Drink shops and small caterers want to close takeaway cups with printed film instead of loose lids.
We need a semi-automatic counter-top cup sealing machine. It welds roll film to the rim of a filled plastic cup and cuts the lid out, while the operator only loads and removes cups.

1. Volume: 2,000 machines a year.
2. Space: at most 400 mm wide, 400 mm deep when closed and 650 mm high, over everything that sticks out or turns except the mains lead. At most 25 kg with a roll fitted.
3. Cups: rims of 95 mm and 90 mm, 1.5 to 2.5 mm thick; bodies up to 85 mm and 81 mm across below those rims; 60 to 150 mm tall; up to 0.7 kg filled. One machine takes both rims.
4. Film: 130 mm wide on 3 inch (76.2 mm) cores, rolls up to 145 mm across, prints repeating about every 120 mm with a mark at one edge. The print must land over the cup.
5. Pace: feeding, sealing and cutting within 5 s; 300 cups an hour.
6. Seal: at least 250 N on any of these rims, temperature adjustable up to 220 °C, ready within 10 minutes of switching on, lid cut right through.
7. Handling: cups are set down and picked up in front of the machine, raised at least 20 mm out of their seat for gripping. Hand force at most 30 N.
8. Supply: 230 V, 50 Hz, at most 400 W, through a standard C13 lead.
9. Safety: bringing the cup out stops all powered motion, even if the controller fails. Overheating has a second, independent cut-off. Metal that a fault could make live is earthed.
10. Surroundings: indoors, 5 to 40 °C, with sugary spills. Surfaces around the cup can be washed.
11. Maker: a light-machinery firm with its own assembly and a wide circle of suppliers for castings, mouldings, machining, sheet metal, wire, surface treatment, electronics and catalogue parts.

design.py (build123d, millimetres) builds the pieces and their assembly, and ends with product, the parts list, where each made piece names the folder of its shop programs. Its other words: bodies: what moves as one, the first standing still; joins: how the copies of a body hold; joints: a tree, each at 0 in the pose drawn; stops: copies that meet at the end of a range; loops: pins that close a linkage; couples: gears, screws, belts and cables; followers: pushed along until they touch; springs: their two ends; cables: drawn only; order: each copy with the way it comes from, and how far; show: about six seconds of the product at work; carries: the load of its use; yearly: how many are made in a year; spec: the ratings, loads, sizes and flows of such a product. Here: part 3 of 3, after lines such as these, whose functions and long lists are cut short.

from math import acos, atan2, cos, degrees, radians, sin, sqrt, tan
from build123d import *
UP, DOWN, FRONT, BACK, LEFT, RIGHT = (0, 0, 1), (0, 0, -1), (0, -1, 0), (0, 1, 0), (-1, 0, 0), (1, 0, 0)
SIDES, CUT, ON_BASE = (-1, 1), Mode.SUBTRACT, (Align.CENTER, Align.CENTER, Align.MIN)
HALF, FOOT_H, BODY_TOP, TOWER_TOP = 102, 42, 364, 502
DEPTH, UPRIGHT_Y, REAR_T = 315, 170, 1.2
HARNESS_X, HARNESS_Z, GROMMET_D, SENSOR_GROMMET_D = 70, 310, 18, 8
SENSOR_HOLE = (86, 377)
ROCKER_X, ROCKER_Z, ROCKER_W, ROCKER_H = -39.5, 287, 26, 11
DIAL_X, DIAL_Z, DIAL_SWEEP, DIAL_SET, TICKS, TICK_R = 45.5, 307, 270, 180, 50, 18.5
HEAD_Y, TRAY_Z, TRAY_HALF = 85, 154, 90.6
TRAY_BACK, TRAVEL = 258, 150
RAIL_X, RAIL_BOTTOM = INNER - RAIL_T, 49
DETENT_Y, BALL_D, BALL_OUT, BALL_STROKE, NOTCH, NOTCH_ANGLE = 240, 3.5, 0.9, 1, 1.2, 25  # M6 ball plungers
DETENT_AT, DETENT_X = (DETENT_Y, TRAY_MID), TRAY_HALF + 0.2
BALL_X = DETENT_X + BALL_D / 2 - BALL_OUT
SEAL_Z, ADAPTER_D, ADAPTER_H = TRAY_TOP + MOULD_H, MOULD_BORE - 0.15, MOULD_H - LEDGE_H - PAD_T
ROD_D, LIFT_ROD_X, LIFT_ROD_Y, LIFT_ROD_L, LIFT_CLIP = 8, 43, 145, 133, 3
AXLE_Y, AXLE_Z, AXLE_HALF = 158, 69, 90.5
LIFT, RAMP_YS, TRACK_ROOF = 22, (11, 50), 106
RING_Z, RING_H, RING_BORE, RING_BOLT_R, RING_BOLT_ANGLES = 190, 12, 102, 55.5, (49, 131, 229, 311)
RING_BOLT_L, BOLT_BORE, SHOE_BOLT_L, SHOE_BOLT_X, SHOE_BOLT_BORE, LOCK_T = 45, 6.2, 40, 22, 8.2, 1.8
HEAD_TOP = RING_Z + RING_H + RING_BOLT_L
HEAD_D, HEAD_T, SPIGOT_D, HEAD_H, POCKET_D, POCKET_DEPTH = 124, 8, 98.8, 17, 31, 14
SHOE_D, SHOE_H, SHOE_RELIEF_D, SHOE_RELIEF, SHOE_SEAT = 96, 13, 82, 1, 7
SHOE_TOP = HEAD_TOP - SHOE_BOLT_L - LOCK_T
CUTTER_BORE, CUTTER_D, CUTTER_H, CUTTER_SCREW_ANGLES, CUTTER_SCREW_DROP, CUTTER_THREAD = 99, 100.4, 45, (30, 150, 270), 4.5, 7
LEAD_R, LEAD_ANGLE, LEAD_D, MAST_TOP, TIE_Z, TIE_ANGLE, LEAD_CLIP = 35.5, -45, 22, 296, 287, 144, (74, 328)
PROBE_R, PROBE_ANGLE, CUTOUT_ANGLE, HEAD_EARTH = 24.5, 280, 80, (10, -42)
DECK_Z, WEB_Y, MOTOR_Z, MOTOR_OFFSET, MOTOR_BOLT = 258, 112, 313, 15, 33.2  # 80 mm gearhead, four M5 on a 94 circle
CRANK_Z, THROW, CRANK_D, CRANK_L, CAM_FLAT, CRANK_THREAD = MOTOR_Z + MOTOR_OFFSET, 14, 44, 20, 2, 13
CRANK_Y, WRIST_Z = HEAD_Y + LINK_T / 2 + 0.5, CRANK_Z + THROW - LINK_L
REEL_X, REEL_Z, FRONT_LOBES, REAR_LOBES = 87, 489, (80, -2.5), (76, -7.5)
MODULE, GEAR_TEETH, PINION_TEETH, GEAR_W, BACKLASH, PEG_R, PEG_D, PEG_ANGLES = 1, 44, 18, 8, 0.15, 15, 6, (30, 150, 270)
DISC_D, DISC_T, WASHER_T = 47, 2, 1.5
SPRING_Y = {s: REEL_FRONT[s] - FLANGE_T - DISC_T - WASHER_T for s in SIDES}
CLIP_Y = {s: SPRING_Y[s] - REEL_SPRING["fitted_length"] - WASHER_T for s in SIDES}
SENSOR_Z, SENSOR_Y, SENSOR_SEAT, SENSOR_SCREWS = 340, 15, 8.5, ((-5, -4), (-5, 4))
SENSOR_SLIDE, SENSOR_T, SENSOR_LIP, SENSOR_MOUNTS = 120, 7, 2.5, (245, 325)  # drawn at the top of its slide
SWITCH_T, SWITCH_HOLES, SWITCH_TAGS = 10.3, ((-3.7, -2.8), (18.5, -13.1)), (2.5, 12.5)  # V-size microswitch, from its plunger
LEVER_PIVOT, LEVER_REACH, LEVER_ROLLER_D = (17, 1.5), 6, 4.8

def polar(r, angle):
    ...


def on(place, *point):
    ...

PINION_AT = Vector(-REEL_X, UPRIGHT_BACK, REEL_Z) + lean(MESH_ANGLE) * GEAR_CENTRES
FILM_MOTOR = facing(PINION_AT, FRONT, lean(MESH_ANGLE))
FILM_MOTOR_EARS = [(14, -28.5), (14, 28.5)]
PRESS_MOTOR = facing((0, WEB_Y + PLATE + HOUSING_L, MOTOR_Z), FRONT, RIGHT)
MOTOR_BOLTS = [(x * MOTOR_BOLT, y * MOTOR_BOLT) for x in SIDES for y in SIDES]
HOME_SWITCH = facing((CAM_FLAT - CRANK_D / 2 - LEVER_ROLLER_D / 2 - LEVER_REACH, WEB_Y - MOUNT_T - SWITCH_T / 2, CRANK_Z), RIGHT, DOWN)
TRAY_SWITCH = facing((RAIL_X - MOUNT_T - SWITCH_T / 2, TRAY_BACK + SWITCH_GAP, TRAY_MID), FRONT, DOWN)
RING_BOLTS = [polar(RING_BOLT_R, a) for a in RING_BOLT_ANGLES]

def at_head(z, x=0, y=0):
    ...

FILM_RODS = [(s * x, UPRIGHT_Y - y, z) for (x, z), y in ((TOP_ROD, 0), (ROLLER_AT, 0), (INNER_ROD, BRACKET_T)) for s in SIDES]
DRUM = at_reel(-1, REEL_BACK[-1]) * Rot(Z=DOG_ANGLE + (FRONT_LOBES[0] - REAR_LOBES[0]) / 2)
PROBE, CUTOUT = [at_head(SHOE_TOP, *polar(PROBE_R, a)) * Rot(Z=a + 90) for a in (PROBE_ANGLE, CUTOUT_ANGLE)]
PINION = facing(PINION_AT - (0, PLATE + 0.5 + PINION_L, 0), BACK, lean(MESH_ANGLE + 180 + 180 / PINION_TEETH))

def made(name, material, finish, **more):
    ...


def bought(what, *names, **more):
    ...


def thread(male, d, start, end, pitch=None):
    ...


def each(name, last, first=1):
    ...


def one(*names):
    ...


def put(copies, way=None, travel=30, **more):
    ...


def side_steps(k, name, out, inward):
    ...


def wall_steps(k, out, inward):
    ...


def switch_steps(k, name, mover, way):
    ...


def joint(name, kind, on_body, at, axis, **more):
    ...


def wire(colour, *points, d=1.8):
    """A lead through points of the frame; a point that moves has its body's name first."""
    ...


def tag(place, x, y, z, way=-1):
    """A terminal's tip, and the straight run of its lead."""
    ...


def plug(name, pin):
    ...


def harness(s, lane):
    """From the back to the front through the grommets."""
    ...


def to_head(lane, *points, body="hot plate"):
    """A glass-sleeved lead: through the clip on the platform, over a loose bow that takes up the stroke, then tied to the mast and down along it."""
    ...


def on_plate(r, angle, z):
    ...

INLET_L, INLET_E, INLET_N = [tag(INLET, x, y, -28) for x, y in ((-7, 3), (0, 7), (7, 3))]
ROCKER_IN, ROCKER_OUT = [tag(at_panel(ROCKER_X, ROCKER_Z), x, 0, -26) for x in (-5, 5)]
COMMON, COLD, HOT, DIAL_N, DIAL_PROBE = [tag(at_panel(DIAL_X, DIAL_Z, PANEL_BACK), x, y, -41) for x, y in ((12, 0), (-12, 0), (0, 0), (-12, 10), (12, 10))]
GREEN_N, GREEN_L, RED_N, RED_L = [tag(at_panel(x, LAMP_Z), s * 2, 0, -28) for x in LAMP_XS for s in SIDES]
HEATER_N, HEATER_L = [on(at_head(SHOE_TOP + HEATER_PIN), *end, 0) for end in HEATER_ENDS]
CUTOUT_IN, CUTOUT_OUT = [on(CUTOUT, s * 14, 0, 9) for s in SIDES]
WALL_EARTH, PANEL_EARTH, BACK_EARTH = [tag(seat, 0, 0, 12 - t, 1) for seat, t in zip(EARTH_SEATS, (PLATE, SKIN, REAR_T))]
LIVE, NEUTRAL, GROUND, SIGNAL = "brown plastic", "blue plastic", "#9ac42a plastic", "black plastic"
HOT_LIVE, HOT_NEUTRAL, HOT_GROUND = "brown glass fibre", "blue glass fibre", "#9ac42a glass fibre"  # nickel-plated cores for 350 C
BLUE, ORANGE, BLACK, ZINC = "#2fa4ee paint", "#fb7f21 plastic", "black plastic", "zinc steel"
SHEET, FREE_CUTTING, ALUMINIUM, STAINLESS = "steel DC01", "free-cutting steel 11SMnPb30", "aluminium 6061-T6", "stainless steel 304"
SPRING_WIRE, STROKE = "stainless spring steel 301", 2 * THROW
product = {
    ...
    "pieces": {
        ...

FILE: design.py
        **made("Rod bracket", SHEET, ZINC), **made("Sensor bracket", ALUMINIUM, "aluminium"), **made("Relay board", "FR4", "green plastic"),
        **made("Switch plate", "mild steel S235", ZINC), **made("Waste drum", "PVC", "grey plastic"),

        **bought("ISO4762 M3x6", "Cutter screw"), **bought("ISO4762 M5x8", "Catch screw"), **bought("ROD M5x100", "Lead mast"),
        **bought("ISO7045 M3x6", "Lead clip screw", "Board screw", "Top screw", "Panel screw", "Rear screw", "Bracket screw", "Film motor screw",
                 "Sensor bracket screw"),
        **bought("ISO7045 M3x8", "Inlet screw", "Home switch screw"),
        **bought("ISO7045 M3x14", "Switch screw", "Sensor screw"),
        **bought("ISO7045 M4x8", "Head earth screw", "Rod end screw", "Roller screw"),
        **bought("ISO7045 M4x10", "Bar screw", "Mould screw", "Lift rod screw", "Thermocouple screw"), **bought("ISO4762 M4x10", "Rod back screw"),
        **bought("ISO7045 M4x12", "Shelf screw", "Heater screw", "Earth stud"), **bought("ISO7045 M5x12", "Wall screw"),
        **bought("ISO7045 M5x16", "Foot screw"), **bought("ISO7045 M5x25", "Stop screw"), **bought("ISO7045 M5x30", "Rail screw"),

        **bought("TAPPING 2.9x13", "Guard screw", "Tray switch screw"), **bought("ISO4026 M3x10", "Knob screw"),
        **bought("ISO4032 M5", "Wall nut", "Stop nut", "Catch nut", "Plate earth nut"), **bought("ISO4035 M5", "Foot nut"),
        **bought("ISO7089 M3", "Switch washer", "Film motor washer"),
        **bought("toothed lock washer DIN 6798 M3", "Panel washer", finish=ZINC, material="steel"),  # they cut the fascia's paint
        **bought("toothed lock washer DIN 6798 M5", "Wall washer", "Motor washer", "Plate earth washer", finish=ZINC, material="steel"),  # they cut the paint and bond the frame
        **bought("spring pin ISO 8752 4 x 8", "Drum pin", finish="blackened steel", material="spring steel"),
        **bought("ISO4762 M5x50", "Motor screw"), **bought("ISO4762 M5x16", "Tee screw"), **bought("ISO4026 M3x4", "Pinion screw"),
        **bought("ISO4026 M4x16", "Adapter screw"), **bought("ISO4035 M6", "Detent nut"), **bought("ISO4032 M3", "Inlet nut", "Sensor nut"),
        **bought("ISO4032 M4", "Earth nut"), **bought("ISO7040 M5", "Rail nut"), **bought("ISO4035 M8", "Lamp nut"),
        **bought("ISO4035 M10x0.75", "Thermostat nut"), **bought("ISO4035 M12", "Shaft nut"), **bought("ISO4035 M16x1.5", "Bush nut"),
        **bought("ISO7089 M4", "Roller washer"),
        **bought("DIN6799 6", "Lift rod clip", "Axle clip", "Wrist clip"),
        **bought("toothed lock washer DIN 6798 M4", "Toothed washer", "Head earth washer", "Heater washer", "Thermocouple washer",
                 finish=ZINC, material="steel"),  # earth seats are masked from the coats
        **bought("STUD M4x12", "Cover stud"), **bought("STANDOFF M3x10", "Board post"),
        **bought("washer 12.3 x 28 x 1.5", "Reel washer", "Thrust washer", finish=ZINC, material="steel"),
        **bought("nylon spacer 12.3 x 24 x 9.5", "Reel spacer", finish="white plastic", material="PA6"),
        **bought("wrapped bronze bush 8 x 10 x 6", "Rod bush", finish="bronze", material="phosphor bronze"),
        **bought("shoulder screw 8 x 8, M6", "Crank pin", finish="blackened steel", material="steel", threads=[thread(True, 6, (0, 0, -8), (0, 0, -19))]),
        **bought("shoulder screw 6 x 45, M5", "Ring bolt", finish="stainless steel", material=STAINLESS,
                 threads=[thread(True, 5, (0, 0, -RING_BOLT_L), (0, 0, -RING_BOLT_L - 9.5))]),
        **bought("shoulder screw 8 x 40, M6", "Plate bolt", finish="stainless steel", material=STAINLESS,
                 threads=[thread(True, 6, (0, 0, -SHOE_BOLT_L), (0, 0, -SHOE_BOLT_L - 11))]),
        **bought("wedge lock washer pair DIN 25201 M6", "Plate bolt washer", finish="stainless steel", material="stainless steel 316"),
        **bought("BEARING 6004", "Front inner ring", "Front outer ring"),
        **bought("ball bearing 6904, 20 x 37 x 9", "Rear inner ring", "Rear outer ring", finish="steel", material="bearing steel 100Cr6"),
        **bought("spacer ring 20 x 23 x 7", "Bearing spacer", finish="steel", material="steel"),
        **bought("circlip DIN 471 20 x 1.2", "Crank circlip", finish="blackened steel", material="spring steel", flexible=True),
        **bought("parallel key DIN 6885 3 x 3 x 20", "Crank key", finish="steel", material="steel C45"),
        **bought("spring plunger with ball M6 x 14, 11 to 18 N", "Detent", finish="stainless steel", grams=2,
                 threads=[thread(True, 6, (0, 0, 0), (0, 0, 14))]),
        **bought("spring plunger with ball M6 x 14, 11 to 18 N", "Detent ball", finish="stainless steel", grams=0.2),
        **bought("stainless cable tie 4.6 mm", "Lead tie", finish="stainless steel", material=STAINLESS),
        **bought("nylon cable clamp, P-clip 8 mm", "Lead clip", finish="white plastic", material="PA6"),
        **bought("rubber grommet for an 18 mm hole", "Grommet", finish="black rubber", material="silicone"),
        **bought("rubber grommet for a 22 mm hole", "Lead grommet", finish="black rubber", material="silicone"),
        **bought("rubber grommet for an 8 mm hole", "Sensor grommet", finish="black rubber", material="rubber"),
        **bought("gear motor 230 V 25 W 30 rpm 6 Nm, with run capacitor and brake", "Press motor", finish="grey paint", grams=2400,
                 threads=[thread(False, 5, (x, y, 0), (x, y, -14)) for x, y in MOTOR_BOLTS]),
        **bought("gear motor 230 V 25 W 30 rpm 6 Nm, with run capacitor and brake", "Press motor shaft", finish="steel", grams=25),
        **bought("synchronous gear motor 230 V 6 W 30 rpm 0.35 Nm, clockwise", "Film motor", finish=ZINC, grams=300),
        **bought("synchronous gear motor 230 V 6 W 30 rpm 0.35 Nm, clockwise", "Film motor shaft", finish="steel", grams=8),
        **bought("microswitch V size, pin plunger 0.5 N, gold contacts 5 V 0.1 A", "Tray switch", finish=BLACK, grams=6),
        **bought("microswitch V size, pin plunger 0.5 N, gold contacts 5 V 0.1 A", "Tray plunger", finish="red plastic", material="PA6"),
        **bought("microswitch V size, roller lever 0.5 N, gold contacts 5 V 0.1 A", "Home switch", finish=BLACK, grams=6),
        **bought("microswitch V size, roller lever 0.5 N, gold contacts 5 V 0.1 A", "Home lever", finish="stainless steel", grams=1),
        **bought("tubular ring heater 230 V 280 W, 8 mm sheath", "Heater", finish="stainless steel", grams=50),
        **bought("thermal cut-out KSD301, ceramic, 300 C, 250 V 10 A, manual reset, M4 stud", "Thermal cut-out", finish="white plastic", grams=8,
                 threads=[thread(True, 4, (0, 0, 0), (0, 0, -6))]),
        **bought("ring-lug thermocouple type K, 400 C, with a flexible braided two-core lead", "Thermocouple", finish="nickel", grams=1),
        **bought("electronic thermostat 230 V, 0 to 250 C, type K input, changeover 5 A", "Thermostat", finish=ZINC, grams=60,
                 threads=[thread(True, 10, (0, 0, 0), (0, 0, 8.5), 0.75)]),
        **bought("electronic thermostat 230 V, 0 to 250 C, type K input, changeover 5 A", "Thermostat shaft", finish="brass", grams=5),
        **bought("neon lamp 230 V green", "Heating lamp", finish="chrome", grams=5, threads=[thread(True, 8, (0, 0, 0), (0, 0, -22))]),
        **bought("neon lamp 230 V green", "Green lens", finish="#12b455 plastic", grams=0.2),
        **bought("neon lamp 230 V red", "Ready lamp", finish="chrome", grams=5, threads=[thread(True, 8, (0, 0, 0), (0, 0, -22))]),
        **bought("neon lamp 230 V red", "Red lens", finish="#90101a plastic", grams=0.2),
        **bought("rocker switch 250 V 16 A", "Mains switch", finish="white plastic", grams=6),
        **bought("rocker switch 250 V 16 A", "Rocker", finish="#e01820 plastic", grams=1),
        **bought("IEC C14 inlet with 3.15 A fuse", "Mains inlet", finish=BLACK, grams=18),
        **bought("power supply module 230 V to 5 V 3 W, isolated", "Power module", finish=BLACK, grams=20),
        **bought("optical slot sensor 5 V", "Mark sensor", finish=BLACK, grams=15),
        **bought("self-adhesive warning label 146 x 19", "Warning label", finish="#a9adc0 plastic", material="PET"),
        **bought("cardboard film core 3 inch x 130", "Film core", finish="#b89968 paint", material="card", grams=90),
        **bought("roll of sealing film 130 mm", "Film roll", finish="#4a4852 plastic", material="PP", grams=1400, prop=True),
        **bought("sealing film 130 mm", "Film web", finish="clear", material="PP", prop=True, flexible=True),
    },
    "bodies": {
        "frame": one("Left wall"),
        "tray": one("Tray", "Cup mould", "Adapter ring", "Rim pad", "Adapter pad", "Adapter screw") + each("Mould screw", 4)
        + each("Lift rod", 2) + each("Lift rod screw", 2) + each("Lift rod clip", 2) + each("Catch screw", 2) + each("Catch nut", 2),
        "left detent": ["Detent ball-1"], "right detent": ["Detent ball-2"],
        "lift": one("Lift block", "Lift axle", "Cup shelf") + each("Axle clip", 2) + each("Shelf screw", 2),
        "left lift roller": ["Lift roller-1"], "right lift roller": ["Lift roller-2"],
        "crank": one("Press motor shaft", "Crank", "Crank key", "Crank pin", "Front inner ring", "Rear inner ring", "Bearing spacer", "Crank circlip"),
        "rod": one("Connecting rod") + each("Rod bush", 2),
        "head": one("Head block", "Cutter", "Tee block", "Wrist pin", "Head earth screw", "Head earth washer") + each("Cutter screw", 3)
        + each("Tee screw", 2) + each("Wrist clip", 2) + each("Guide rod", 2),
        "ring": one("Pressure ring") + each("Ring bolt", 4),
        "hot plate": one("Sealing plate", "Heater", "Heater clamp", "Thermal cut-out", "Thermocouple", "Thermocouple washer", "Thermocouple screw",
                         "Lead mast", "Lead tie", "Plate earth washer", "Plate earth nut")
        + each("Plate bolt", 2) + each("Plate bolt washer", 2) + each("Heater screw", 3) + each("Heater washer", 3),
        "feed": one("Film motor shaft", "Pinion", "Pinion screw"),
        "waste reel": ["Reel gear-1", "Flange-1", "Flange-3", "Waste drum-1", *each("Drum pin", 2)],
        "supply reel": ["Flange-2", "Flange-4", "Film core-1", "Film roll-1"],
        "left film roller": ["Film roller-1"], "right film roller": ["Film roller-2"],
        "dial": one("Thermostat shaft", "Knob", "Knob cap", "Knob screw"), "rocker": one("Rocker"),
        "tray plunger": one("Tray plunger"), "home lever": one("Home lever"),
    },
    "joins": [
        *[[c, "Connecting rod-1", "press"] for c in each("Rod bush", 2)], *[[c, "Right wall-1", "press"] for c in each("Board post", 4)],
        ["Cover stud-1", "Front cover-1", "press"], ["Cover stud-2", "Rear cover-1", "press"],
        *[[c, "Waste drum-1", "press"] for c in each("Drum pin", 2)],  # slit pins, 0.4 over their holes when free, drawn as fitted
        *[[c, "Crank-1", "press"] for c in one("Front inner ring", "Rear inner ring")],  # journal k5
        ["Rim pad-1", "Cup mould-1", "glue"], ["Adapter pad-1", "Adapter ring-1", "glue"],  # food-grade silicone adhesive
        ["Knob cap-1", "Knob-1", "glue"], ["Fascia-1", "Front cover-1", "glue"], ["Warning label-1", "Front cover-1", "glue"],
        ["Mains switch-1", "Front cover-1", "snap"], ["Power module-1", "Relay board-1", "solder"], ["Lead tie-1", "Lead mast-1", "tie"],
        *[[f"Squeeze clip-{k}", f"Reel shaft-{k}", "clamp"] for k in (1, 2)], ["Film roll-1", "Film core-1", "linked"],
        *[[f"Flange-{k}", "Film core-1", "press"] for k in (2, 4)],  # a push fit; the reel spring clamps the core between the flanges
    ],
    "joints": [
        joint("tray", "slide", "frame", (0, HEAD_Y, TRAY_Z), FRONT, range=[0, TRAVEL], holds_by=one("Detent ball", "Tray")),
        *[joint(name, "slide", "frame", (s * BALL_X, *DETENT_AT), (s, 0, 0), range=[BALL_OUT - BALL_STROKE, BALL_OUT])
          for s, name in zip(SIDES, ("left detent", "right detent"))],
        joint("lift", "slide", "tray", (0, LIFT_ROD_Y, AXLE_Z), UP, range=[0, LIFT]),
        joint("left lift roller", "hinge", "lift", (-RAIL_X, AXLE_Y, AXLE_Z), RIGHT),
        joint("right lift roller", "hinge", "lift", (RAIL_X, AXLE_Y, AXLE_Z), RIGHT),
        joint("crank", "hinge", "frame", (0, CRANK_Y, CRANK_Z), FRONT, holds_by=one("Press motor", "Press motor shaft")),
        joint("rod", "hinge", "crank", (0, HEAD_Y, CRANK_Z + THROW), FRONT),
        joint("head", "slide", "frame", (0, HEAD_Y, DECK_Z), DOWN, range=[0, STROKE]),
        joint("ring", "slide", "head", (0, HEAD_Y, HEAD_TOP), UP, range=[0, STROKE - RING_Z + SEAL_Z]),
        joint("hot plate", "slide", "head", (0, HEAD_Y, HEAD_TOP), UP, range=[0, STROKE - SHOE_TOP + SHOE_H + SEAL_Z + 1.5]),  # with a cup's rim under it
        joint("feed", "hinge", "frame", PINION_AT, FRONT),
        joint("waste reel", "hinge", "frame", (-REEL_X, HEAD_Y, REEL_Z), FRONT),
        joint("supply reel", "hinge", "frame", (REEL_X, HEAD_Y, REEL_Z), FRONT, holds_by=["Friction disc-2", "Flange-4"]),
        joint("left film roller", "hinge", "frame", FILM_RODS[2], FRONT),
        joint("right film roller", "hinge", "frame", FILM_RODS[3], FRONT),
        joint("dial", "hinge", "frame", (DIAL_X, 0, DIAL_Z), BACK, range=[-DIAL_SET, DIAL_SWEEP - DIAL_SET], holds_by=one("Thermostat", "Thermostat shaft")),
        joint("rocker", "hinge", "frame", (ROCKER_X, 0, ROCKER_Z), UP, range=[0, 14], holds_by=one("Mains switch", "Rocker")),
        joint("tray plunger", "slide", "frame", TRAY_SWITCH.position, FRONT, range=[0, CAM_FLAT]),
        joint("home lever", "hinge", "frame", on(HOME_SWITCH, LEVER_PIVOT[0], 0, LEVER_PIVOT[1]), BACK, range=[-8, 0]),
    ],
    "stops": [{"joint": "tray", "at": 0, "between": ["Tray-1", "Stop screw-1"]}, {"joint": "tray", "at": TRAVEL, "between": ["Catch screw-1", "Rail nut-2"]}],
    "loops": [{"between": ["rod", "head"], "at": (0, HEAD_Y, WRIST_Z), "axis": FRONT}],
    "couples": [{"follows": "waste reel", "drive": "feed", "ratio": -PINION_TEETH / GEAR_TEETH, "between": one("Reel gear", "Pinion")}],
    "followers": [
        {"joint": "lift", "between": one("Lift roller", "Left rail"), "toward": -1},
        {"joint": "ring", "between": one("Pressure ring", "Cup mould"), "toward": -1},
        {"joint": "hot plate", "between": one("Sealing plate", "Rim pad"), "toward": -1},
        *[{"joint": name, "between": [c, "Tray-1"], "toward": -1} for name, c in zip(("left detent", "right detent"), each("Detent ball", 2))],
        {"joint": "tray plunger", "between": one("Tray plunger", "Tray"), "toward": 1},
        {"joint": "home lever", "between": one("Home lever", "Crank"), "toward": 1},
    ],
    "springs": [
        *[{"copy": c, "from": ["ring", (x, HEAD_Y + y, RING_Z + RING_H)], "to": ["head", (x, HEAD_Y + y, HEAD_TOP - HEAD_T)]}
          for c, (x, y) in zip(each("Ring spring", 4), RING_BOLTS)],
        {"copy": "Sealing spring-1", "from": ["hot plate", (0, HEAD_Y, SHOE_TOP - SHOE_SEAT)],
         "to": ["head", (0, HEAD_Y, HEAD_TOP - HEAD_H + POCKET_DEPTH)]},
        *[{"copy": c, "from": ["frame", (s * REEL_X, SPRING_Y[s], REEL_Z)], "to": ["frame", (s * REEL_X, CLIP_Y[s] + WASHER_T, REEL_Z)]}
          for c, s in zip(each("Reel spring", 2), SIDES)],
    ],

    "cables": [
        wire(LIVE, *INLET_L, (HARNESS_X, 230, 335), *harness(1, 0), (62, 70, 290), (45, 46, 279), (-5, 46, 281), *ROCKER_IN[::-1]),
        wire(LIVE, *ROCKER_OUT, (0, 44, 285), (48, 46, 285), (60, 60, 297), *COMMON[::-1]),
        wire(LIVE, *COMMON, *harness(1, 1)[::-1], (62, 250, 350), *plug("mains", 0)),
        wire(NEUTRAL, *INLET_N, *plug("mains", 1)),
        wire(HOT_NEUTRAL, *INLET_N, (60, 230, 335), *harness(1, 2), *to_head(3, on_plate(LEAD_R - 1, LEAD_ANGLE - 7, 18), HEATER_N)),
        wire(NEUTRAL, *INLET_N, (56, 230, 340), *harness(1, 3), (66, 66, 330), (45, 38, 352), (0, 44, 335), *RED_N[::-1]),
        wire(NEUTRAL, *RED_N, (-42, 52, 318), *GREEN_N[::-1]),
        wire(NEUTRAL, *RED_N, (8, 50, 320), *DIAL_N[::-1]),
        wire(HOT_LIVE, *COLD, (58, 70, 300), *to_head(1, on_plate(LEAD_R - 2, LEAD_ANGLE + 7, 16), on_plate(31, -15, 9), on_plate(36, 20, 9), CUTOUT_IN)),
        wire(HOT_LIVE, *[("hot plate", p) for p in (CUTOUT_OUT, *[on_plate(42, a, 7) for a in (108, 75, 40, 5)], HEATER_L)]),
        wire(LIVE, *COLD, (28, 50, 298), (5, 46, 300), (-45, 52, 306), *GREEN_L[::-1]),
        wire(LIVE, *HOT, (38, 51, 314), (15, 47, 314), *RED_L[::-1]),
        wire(GROUND, *INLET_E, (50, 275, 380), *WALL_EARTH[::-1]),
        wire(GROUND, *WALL_EARTH, (58, 282, 364), *BACK_EARTH[::-1]),
        wire(GROUND, *WALL_EARTH, (72, 240, 325), *harness(1, 4), (76, 60, 330), *PANEL_EARTH[::-1]),
        wire(HOT_GROUND, *PANEL_EARTH, (84, 62, 322), *to_head(4, on(at_head(HEAD_TOP + 3), HEAD_EARTH[0] + 3, HEAD_EARTH[1] + 2, 0), body="head")),
        wire(HOT_GROUND, *PANEL_EARTH, (88, 62, 320), *to_head(0, on_plate(LEAD_R + 4, LEAD_ANGLE + 2, 5))),
        wire("stainless steel", *DIAL_PROBE, (72, 74, 316), *to_head(2, on_plate(LEAD_R - 4, LEAD_ANGLE, 22), on_plate(LEAD_R - 6, LEAD_ANGLE - 4, 11), on(PROBE, 12, 0, 1.5)), d=2.5),
        *[lead for pin, s in enumerate(SIDES) for lead in (
            wire((LIVE, NEUTRAL)[pin], *[on(PRESS_MOTOR, 8 * s, y, -138) for y in (23, 38)], (30 + 4 * s, 275, 372), *plug("press", pin)),
            wire((LIVE, NEUTRAL)[pin], *tag(FILM_MOTOR, FILM_MOTOR_EARS[0][0], 8 * s, -53), *plug("feed", pin)),
            wire(SIGNAL, *tag(TRAY_SWITCH, SWITCH_TAGS[pin], 0, -23), (72 + s * 2, 298, 175), (68 + s * 2, 302, 230),
                 (68 + s * 2, 302, 425), (64 + s * 2, 294, 448), *plug("tray", pin), d=1.3),
            wire(SIGNAL, *tag(HOME_SWITCH, SWITCH_TAGS[pin], 0, -23), *harness(-1, 2 * pin)[:0:-1], harness(-1, 2 * pin)[0],
                 (-50, 186 + 2 * s, 375), (30, 188 + 2 * s, 450), *plug("home", pin), d=1.3))],
        wire("grey plastic", (HALF + SENSOR_T + 4, SENSOR_Y + 16, SENSOR_Z), (HALF + 7, 60, SENSOR_Z + 3), (HALF + 4, 115, BODY_TOP - 4),
             (HALF - 6, 150, SENSOR_HOLE[1] - 3), *[(SENSOR_HOLE[0], UPRIGHT_Y + y, SENSOR_HOLE[1]) for y in (-4, 7)],
             (64, 192, 420), *plug("sensor", 1), d=4),
    ],
    "order": [
        {"group": "hot plate", "steps": [
            put("Sealing plate-1"), put("Heater-1", UP), put(one("Heater clamp", "Thermal cut-out", "Thermocouple"), UP),
            put(each("Heater washer", 3) + one("Thermocouple washer"), UP), put(each("Heater screw", 3) + one("Thermocouple screw"), UP),
            put("Lead mast-1", UP), *[put(c, UP, 100) for c in one("Plate earth washer", "Plate earth nut", "Lead tie")]]},
        {"group": "rod", "steps": [put("Connecting rod-1"), put(each("Rod bush", 2), FRONT)]},
        {"group": "cutter", "steps": [
            put("Head block-1"), put("Cutter-1", DOWN),
            *[put(c, (*polar(1, a), 0)) for c, a in zip(each("Cutter screw", 3), CUTTER_SCREW_ANGLES)]]},
        {"group": "head", "steps": [
            put("@hot plate"), put(each("Plate bolt washer", 2), UP), put("Sealing spring-1", UP, 100),
            put("@cutter", UP, 110), put(each("Plate bolt", 2), UP, 55), put(each("Ring spring", 4), DOWN, 50),
            put("Pressure ring-1", DOWN), put(each("Ring bolt", 4), UP, 60), put("Head earth washer-1", UP),
            put("Head earth screw-1", UP), put("Tee block-1", UP),
            put(each("Tee screw", 2), UP), put("@rod", UP), put("Wrist pin-1", FRONT), put(each("Wrist clip", 2), UP, 15),
            put(each("Guide rod", 2), UP)]},
        {"group": "motor", "steps": [put(one("Press motor", "Press motor shaft")), put("Crank key-1", RIGHT)]},
        {"group": "press", "steps": [
            put("Platform-1"), put(each("Grommet", 2), FRONT), put("Lead grommet-1", UP), put("Crank-1", FRONT, 50),
            *[put(copies, BACK, 60) for copies in (one("Front inner ring", "Front outer ring"), "Bearing spacer-1",
                                                   one("Rear inner ring", "Rear outer ring"), "Crank circlip-1", "Bearing housing-1", "@motor")],
            put(each("Motor washer", 4), FRONT, 20), put(each("Motor screw", 4), FRONT, 55), *switch_steps(1, "Home", "lever", FRONT),
            put("Lead clip-1", FRONT), put("Lead clip screw-1", FRONT), put(each("Guide bush", 2), DOWN), put(each("Bush nut", 2), UP),
            put("@head", DOWN, 110), put("Crank pin-1", FRONT)]},
        {"group": "upright", "steps": [
            put("Upright-1"), put(each("Grommet", 4, 3) + one("Sensor grommet"), BACK), put(one("Film motor", "Film motor shaft"), BACK),
            put(each("Film motor washer", 2), BACK, 55), put(each("Film motor screw", 2), BACK, 55),
            put("Pinion-1", FRONT), put("Pinion screw-1", PINION.x_axis.direction, 10),
            put(each("Reel shaft", 2), FRONT), put(each("Shaft nut", 2), FRONT, 200), put(each("Shaft nut", 4, 3), BACK),
            put("Gear guard-1", FRONT, 200), put(each("Guard screw", 2), BACK),
            put("Rod bracket-1", FRONT), put(each("Bracket screw", 2), FRONT), put(each("Film rod", 6, 5), FRONT),
            put(each("Rod back screw", 6, 5), BACK), put(each("Rod end screw", 4, 3), FRONT)]},
        {"group": "left side", "steps": side_steps(1, "Left", LEFT, RIGHT)},
        {"group": "sensor", "steps": [
            put("Sensor bracket-1"), put(each("Sensor nut", 2), LEFT), put("Mark sensor-1", RIGHT), put(each("Sensor screw", 2), RIGHT)]},
        {"group": "right side", "steps": side_steps(2, "Right", RIGHT, LEFT) + [
            put(each("Board post", 4), RIGHT), put("Relay board-1", LEFT), put("Power module-1", LEFT), put(each("Board screw", 4), LEFT),
            put("Earth stud-1", RIGHT), put("Toothed washer-1", LEFT), put("Earth nut-1", LEFT),
            *switch_steps(2, "Tray", "plunger", LEFT), put("@sensor", RIGHT), put(each("Sensor bracket screw", 2), LEFT)]},
        {"group": "lift", "steps": [
            put("Lift block-1"), put("Lift axle-1", RIGHT, 160), put(each("Axle clip", 2), UP, 15), put("Lift roller-1", LEFT),
            put("Lift roller-2", RIGHT), put("Cup shelf-1", FRONT), put(each("Shelf screw", 2), FRONT)]},
        {"group": "tray", "steps": [
            put("Tray-1"), put("Cup mould-1", UP), put(each("Mould screw", 4), DOWN), put("Rim pad-1", UP), put("Adapter ring-1", UP),
            put("Adapter pad-1", UP), put(each("Catch nut", 2), DOWN), put(each("Catch screw", 2), DOWN),
            put("Adapter screw-1", FRONT), put(each("Lift rod", 2), DOWN), put(each("Lift rod screw", 2), UP),
            put("@lift", DOWN, 110), put(each("Lift rod clip", 2), LEFT, 15)]},
        {"group": "panel", "steps": [
            put("Front cover-1"), put("Cover stud-1", FRONT), put("Toothed washer-2", BACK), put("Earth nut-2", BACK),
            put(one("Fascia", "Warning label"), FRONT), put(one("Heating lamp", "Green lens"), FRONT),
            put(one("Ready lamp", "Red lens"), FRONT), put(each("Lamp nut", 2), BACK), put(one("Mains switch", "Rocker"), FRONT),
            put(one("Thermostat", "Thermostat shaft"), BACK), put("Thermostat nut-1", FRONT), put("Knob-1", FRONT),
            put("Knob screw-1", DOWN, 15), put("Knob cap-1", FRONT)]},
        {"group": "back", "steps": [
            put("Rear cover-1"), put("Cover stud-2", BACK), put("Toothed washer-3", FRONT), put("Earth nut-3", FRONT),
            put("Mains inlet-1", BACK, 35), put(each("Inlet screw", 2), BACK), put(each("Inlet nut", 2), FRONT)]},
        {"group": "drum", "steps": [put("Waste drum-1"), put(each("Drum pin", 2), DRUM.x_axis.direction, 10)]},
        put("@press"), put("@upright", BACK, 330), put("@left side", LEFT, 80), *wall_steps(1, LEFT, RIGHT),
        put("@tray", RIGHT, 220), put("@right side", RIGHT, 80), *wall_steps(2, RIGHT, LEFT),
        put("Front bar-1", FRONT), put("Stop nut-1", LEFT), put("Stop nut-2", RIGHT),
        put(["Bar screw-1", "Stop screw-1"], LEFT), put(["Bar screw-2", "Stop screw-2"], RIGHT),
        put(["Detent-1", "Detent ball-1"], LEFT), put(["Detent-2", "Detent ball-2"], RIGHT), put("Detent nut-1", LEFT), put("Detent nut-2", RIGHT),
        put(each("Film rod", 4), FRONT, 180), put(each("Rod back screw", 4), BACK), put(each("Film roller", 2), FRONT, 180),
        put(each("Roller washer", 2), FRONT), put(each("Roller screw", 2) + each("Rod end screw", 2), FRONT),
        put("@panel", FRONT, 180), put(each("Panel washer", 2), FRONT), put(each("Panel screw", 2), FRONT), put(each("Top screw", 6), UP),
        put("@back", BACK, 150), put(each("Rear screw", 6), BACK),
        *[put(copies, FRONT, 200) for copies in (
            each("Thrust washer", 2), one("Reel gear", "Reel spacer"), each("Flange", 2), "@drum", "Film core-1", "Film roll-1",
            each("Flange", 4, 3), each("Friction disc", 2), each("Reel washer", 2), each("Reel spring", 2),
            each("Reel washer", 4, 3), each("Squeeze clip", 2))],
        put("Film web-1", in_place="threaded"),
    ],
    "show": [
        {"light": True, "seconds": 0.4}, {"move": {"tray": TRAVEL}, "seconds": 1.1}, {"move": {"tray": 0}, "seconds": 1.1},
        {"move": {"feed": -390, "supply reel": 92}, "seconds": 1.3, "steady": True},
        {"move": {"crank": 360}, "seconds": 2, "steady": True}, {"move": {"tray": TRAVEL}, "seconds": 1.1},
    ],
    "carries": [{"on": ["Cup shelf-1"], "newtons": 8}],
    "spec": {
        "volts": 230, "watts": 340, "hot": {"Heater-1": 250}, "size": [342, 346, 573], "grams": 21900,
        "work": [{"drive": "crank", "by": "motor", "out": "head", "travel": STROKE, "rated": 6000},
                 {"drive": "tray", "by": "hand", "out": "lift", "travel": LIFT, "newtons": 8}],
        "loads": [{"on": "Cup mould-1", "newtons": 500, "way": DOWN}],
    },
}
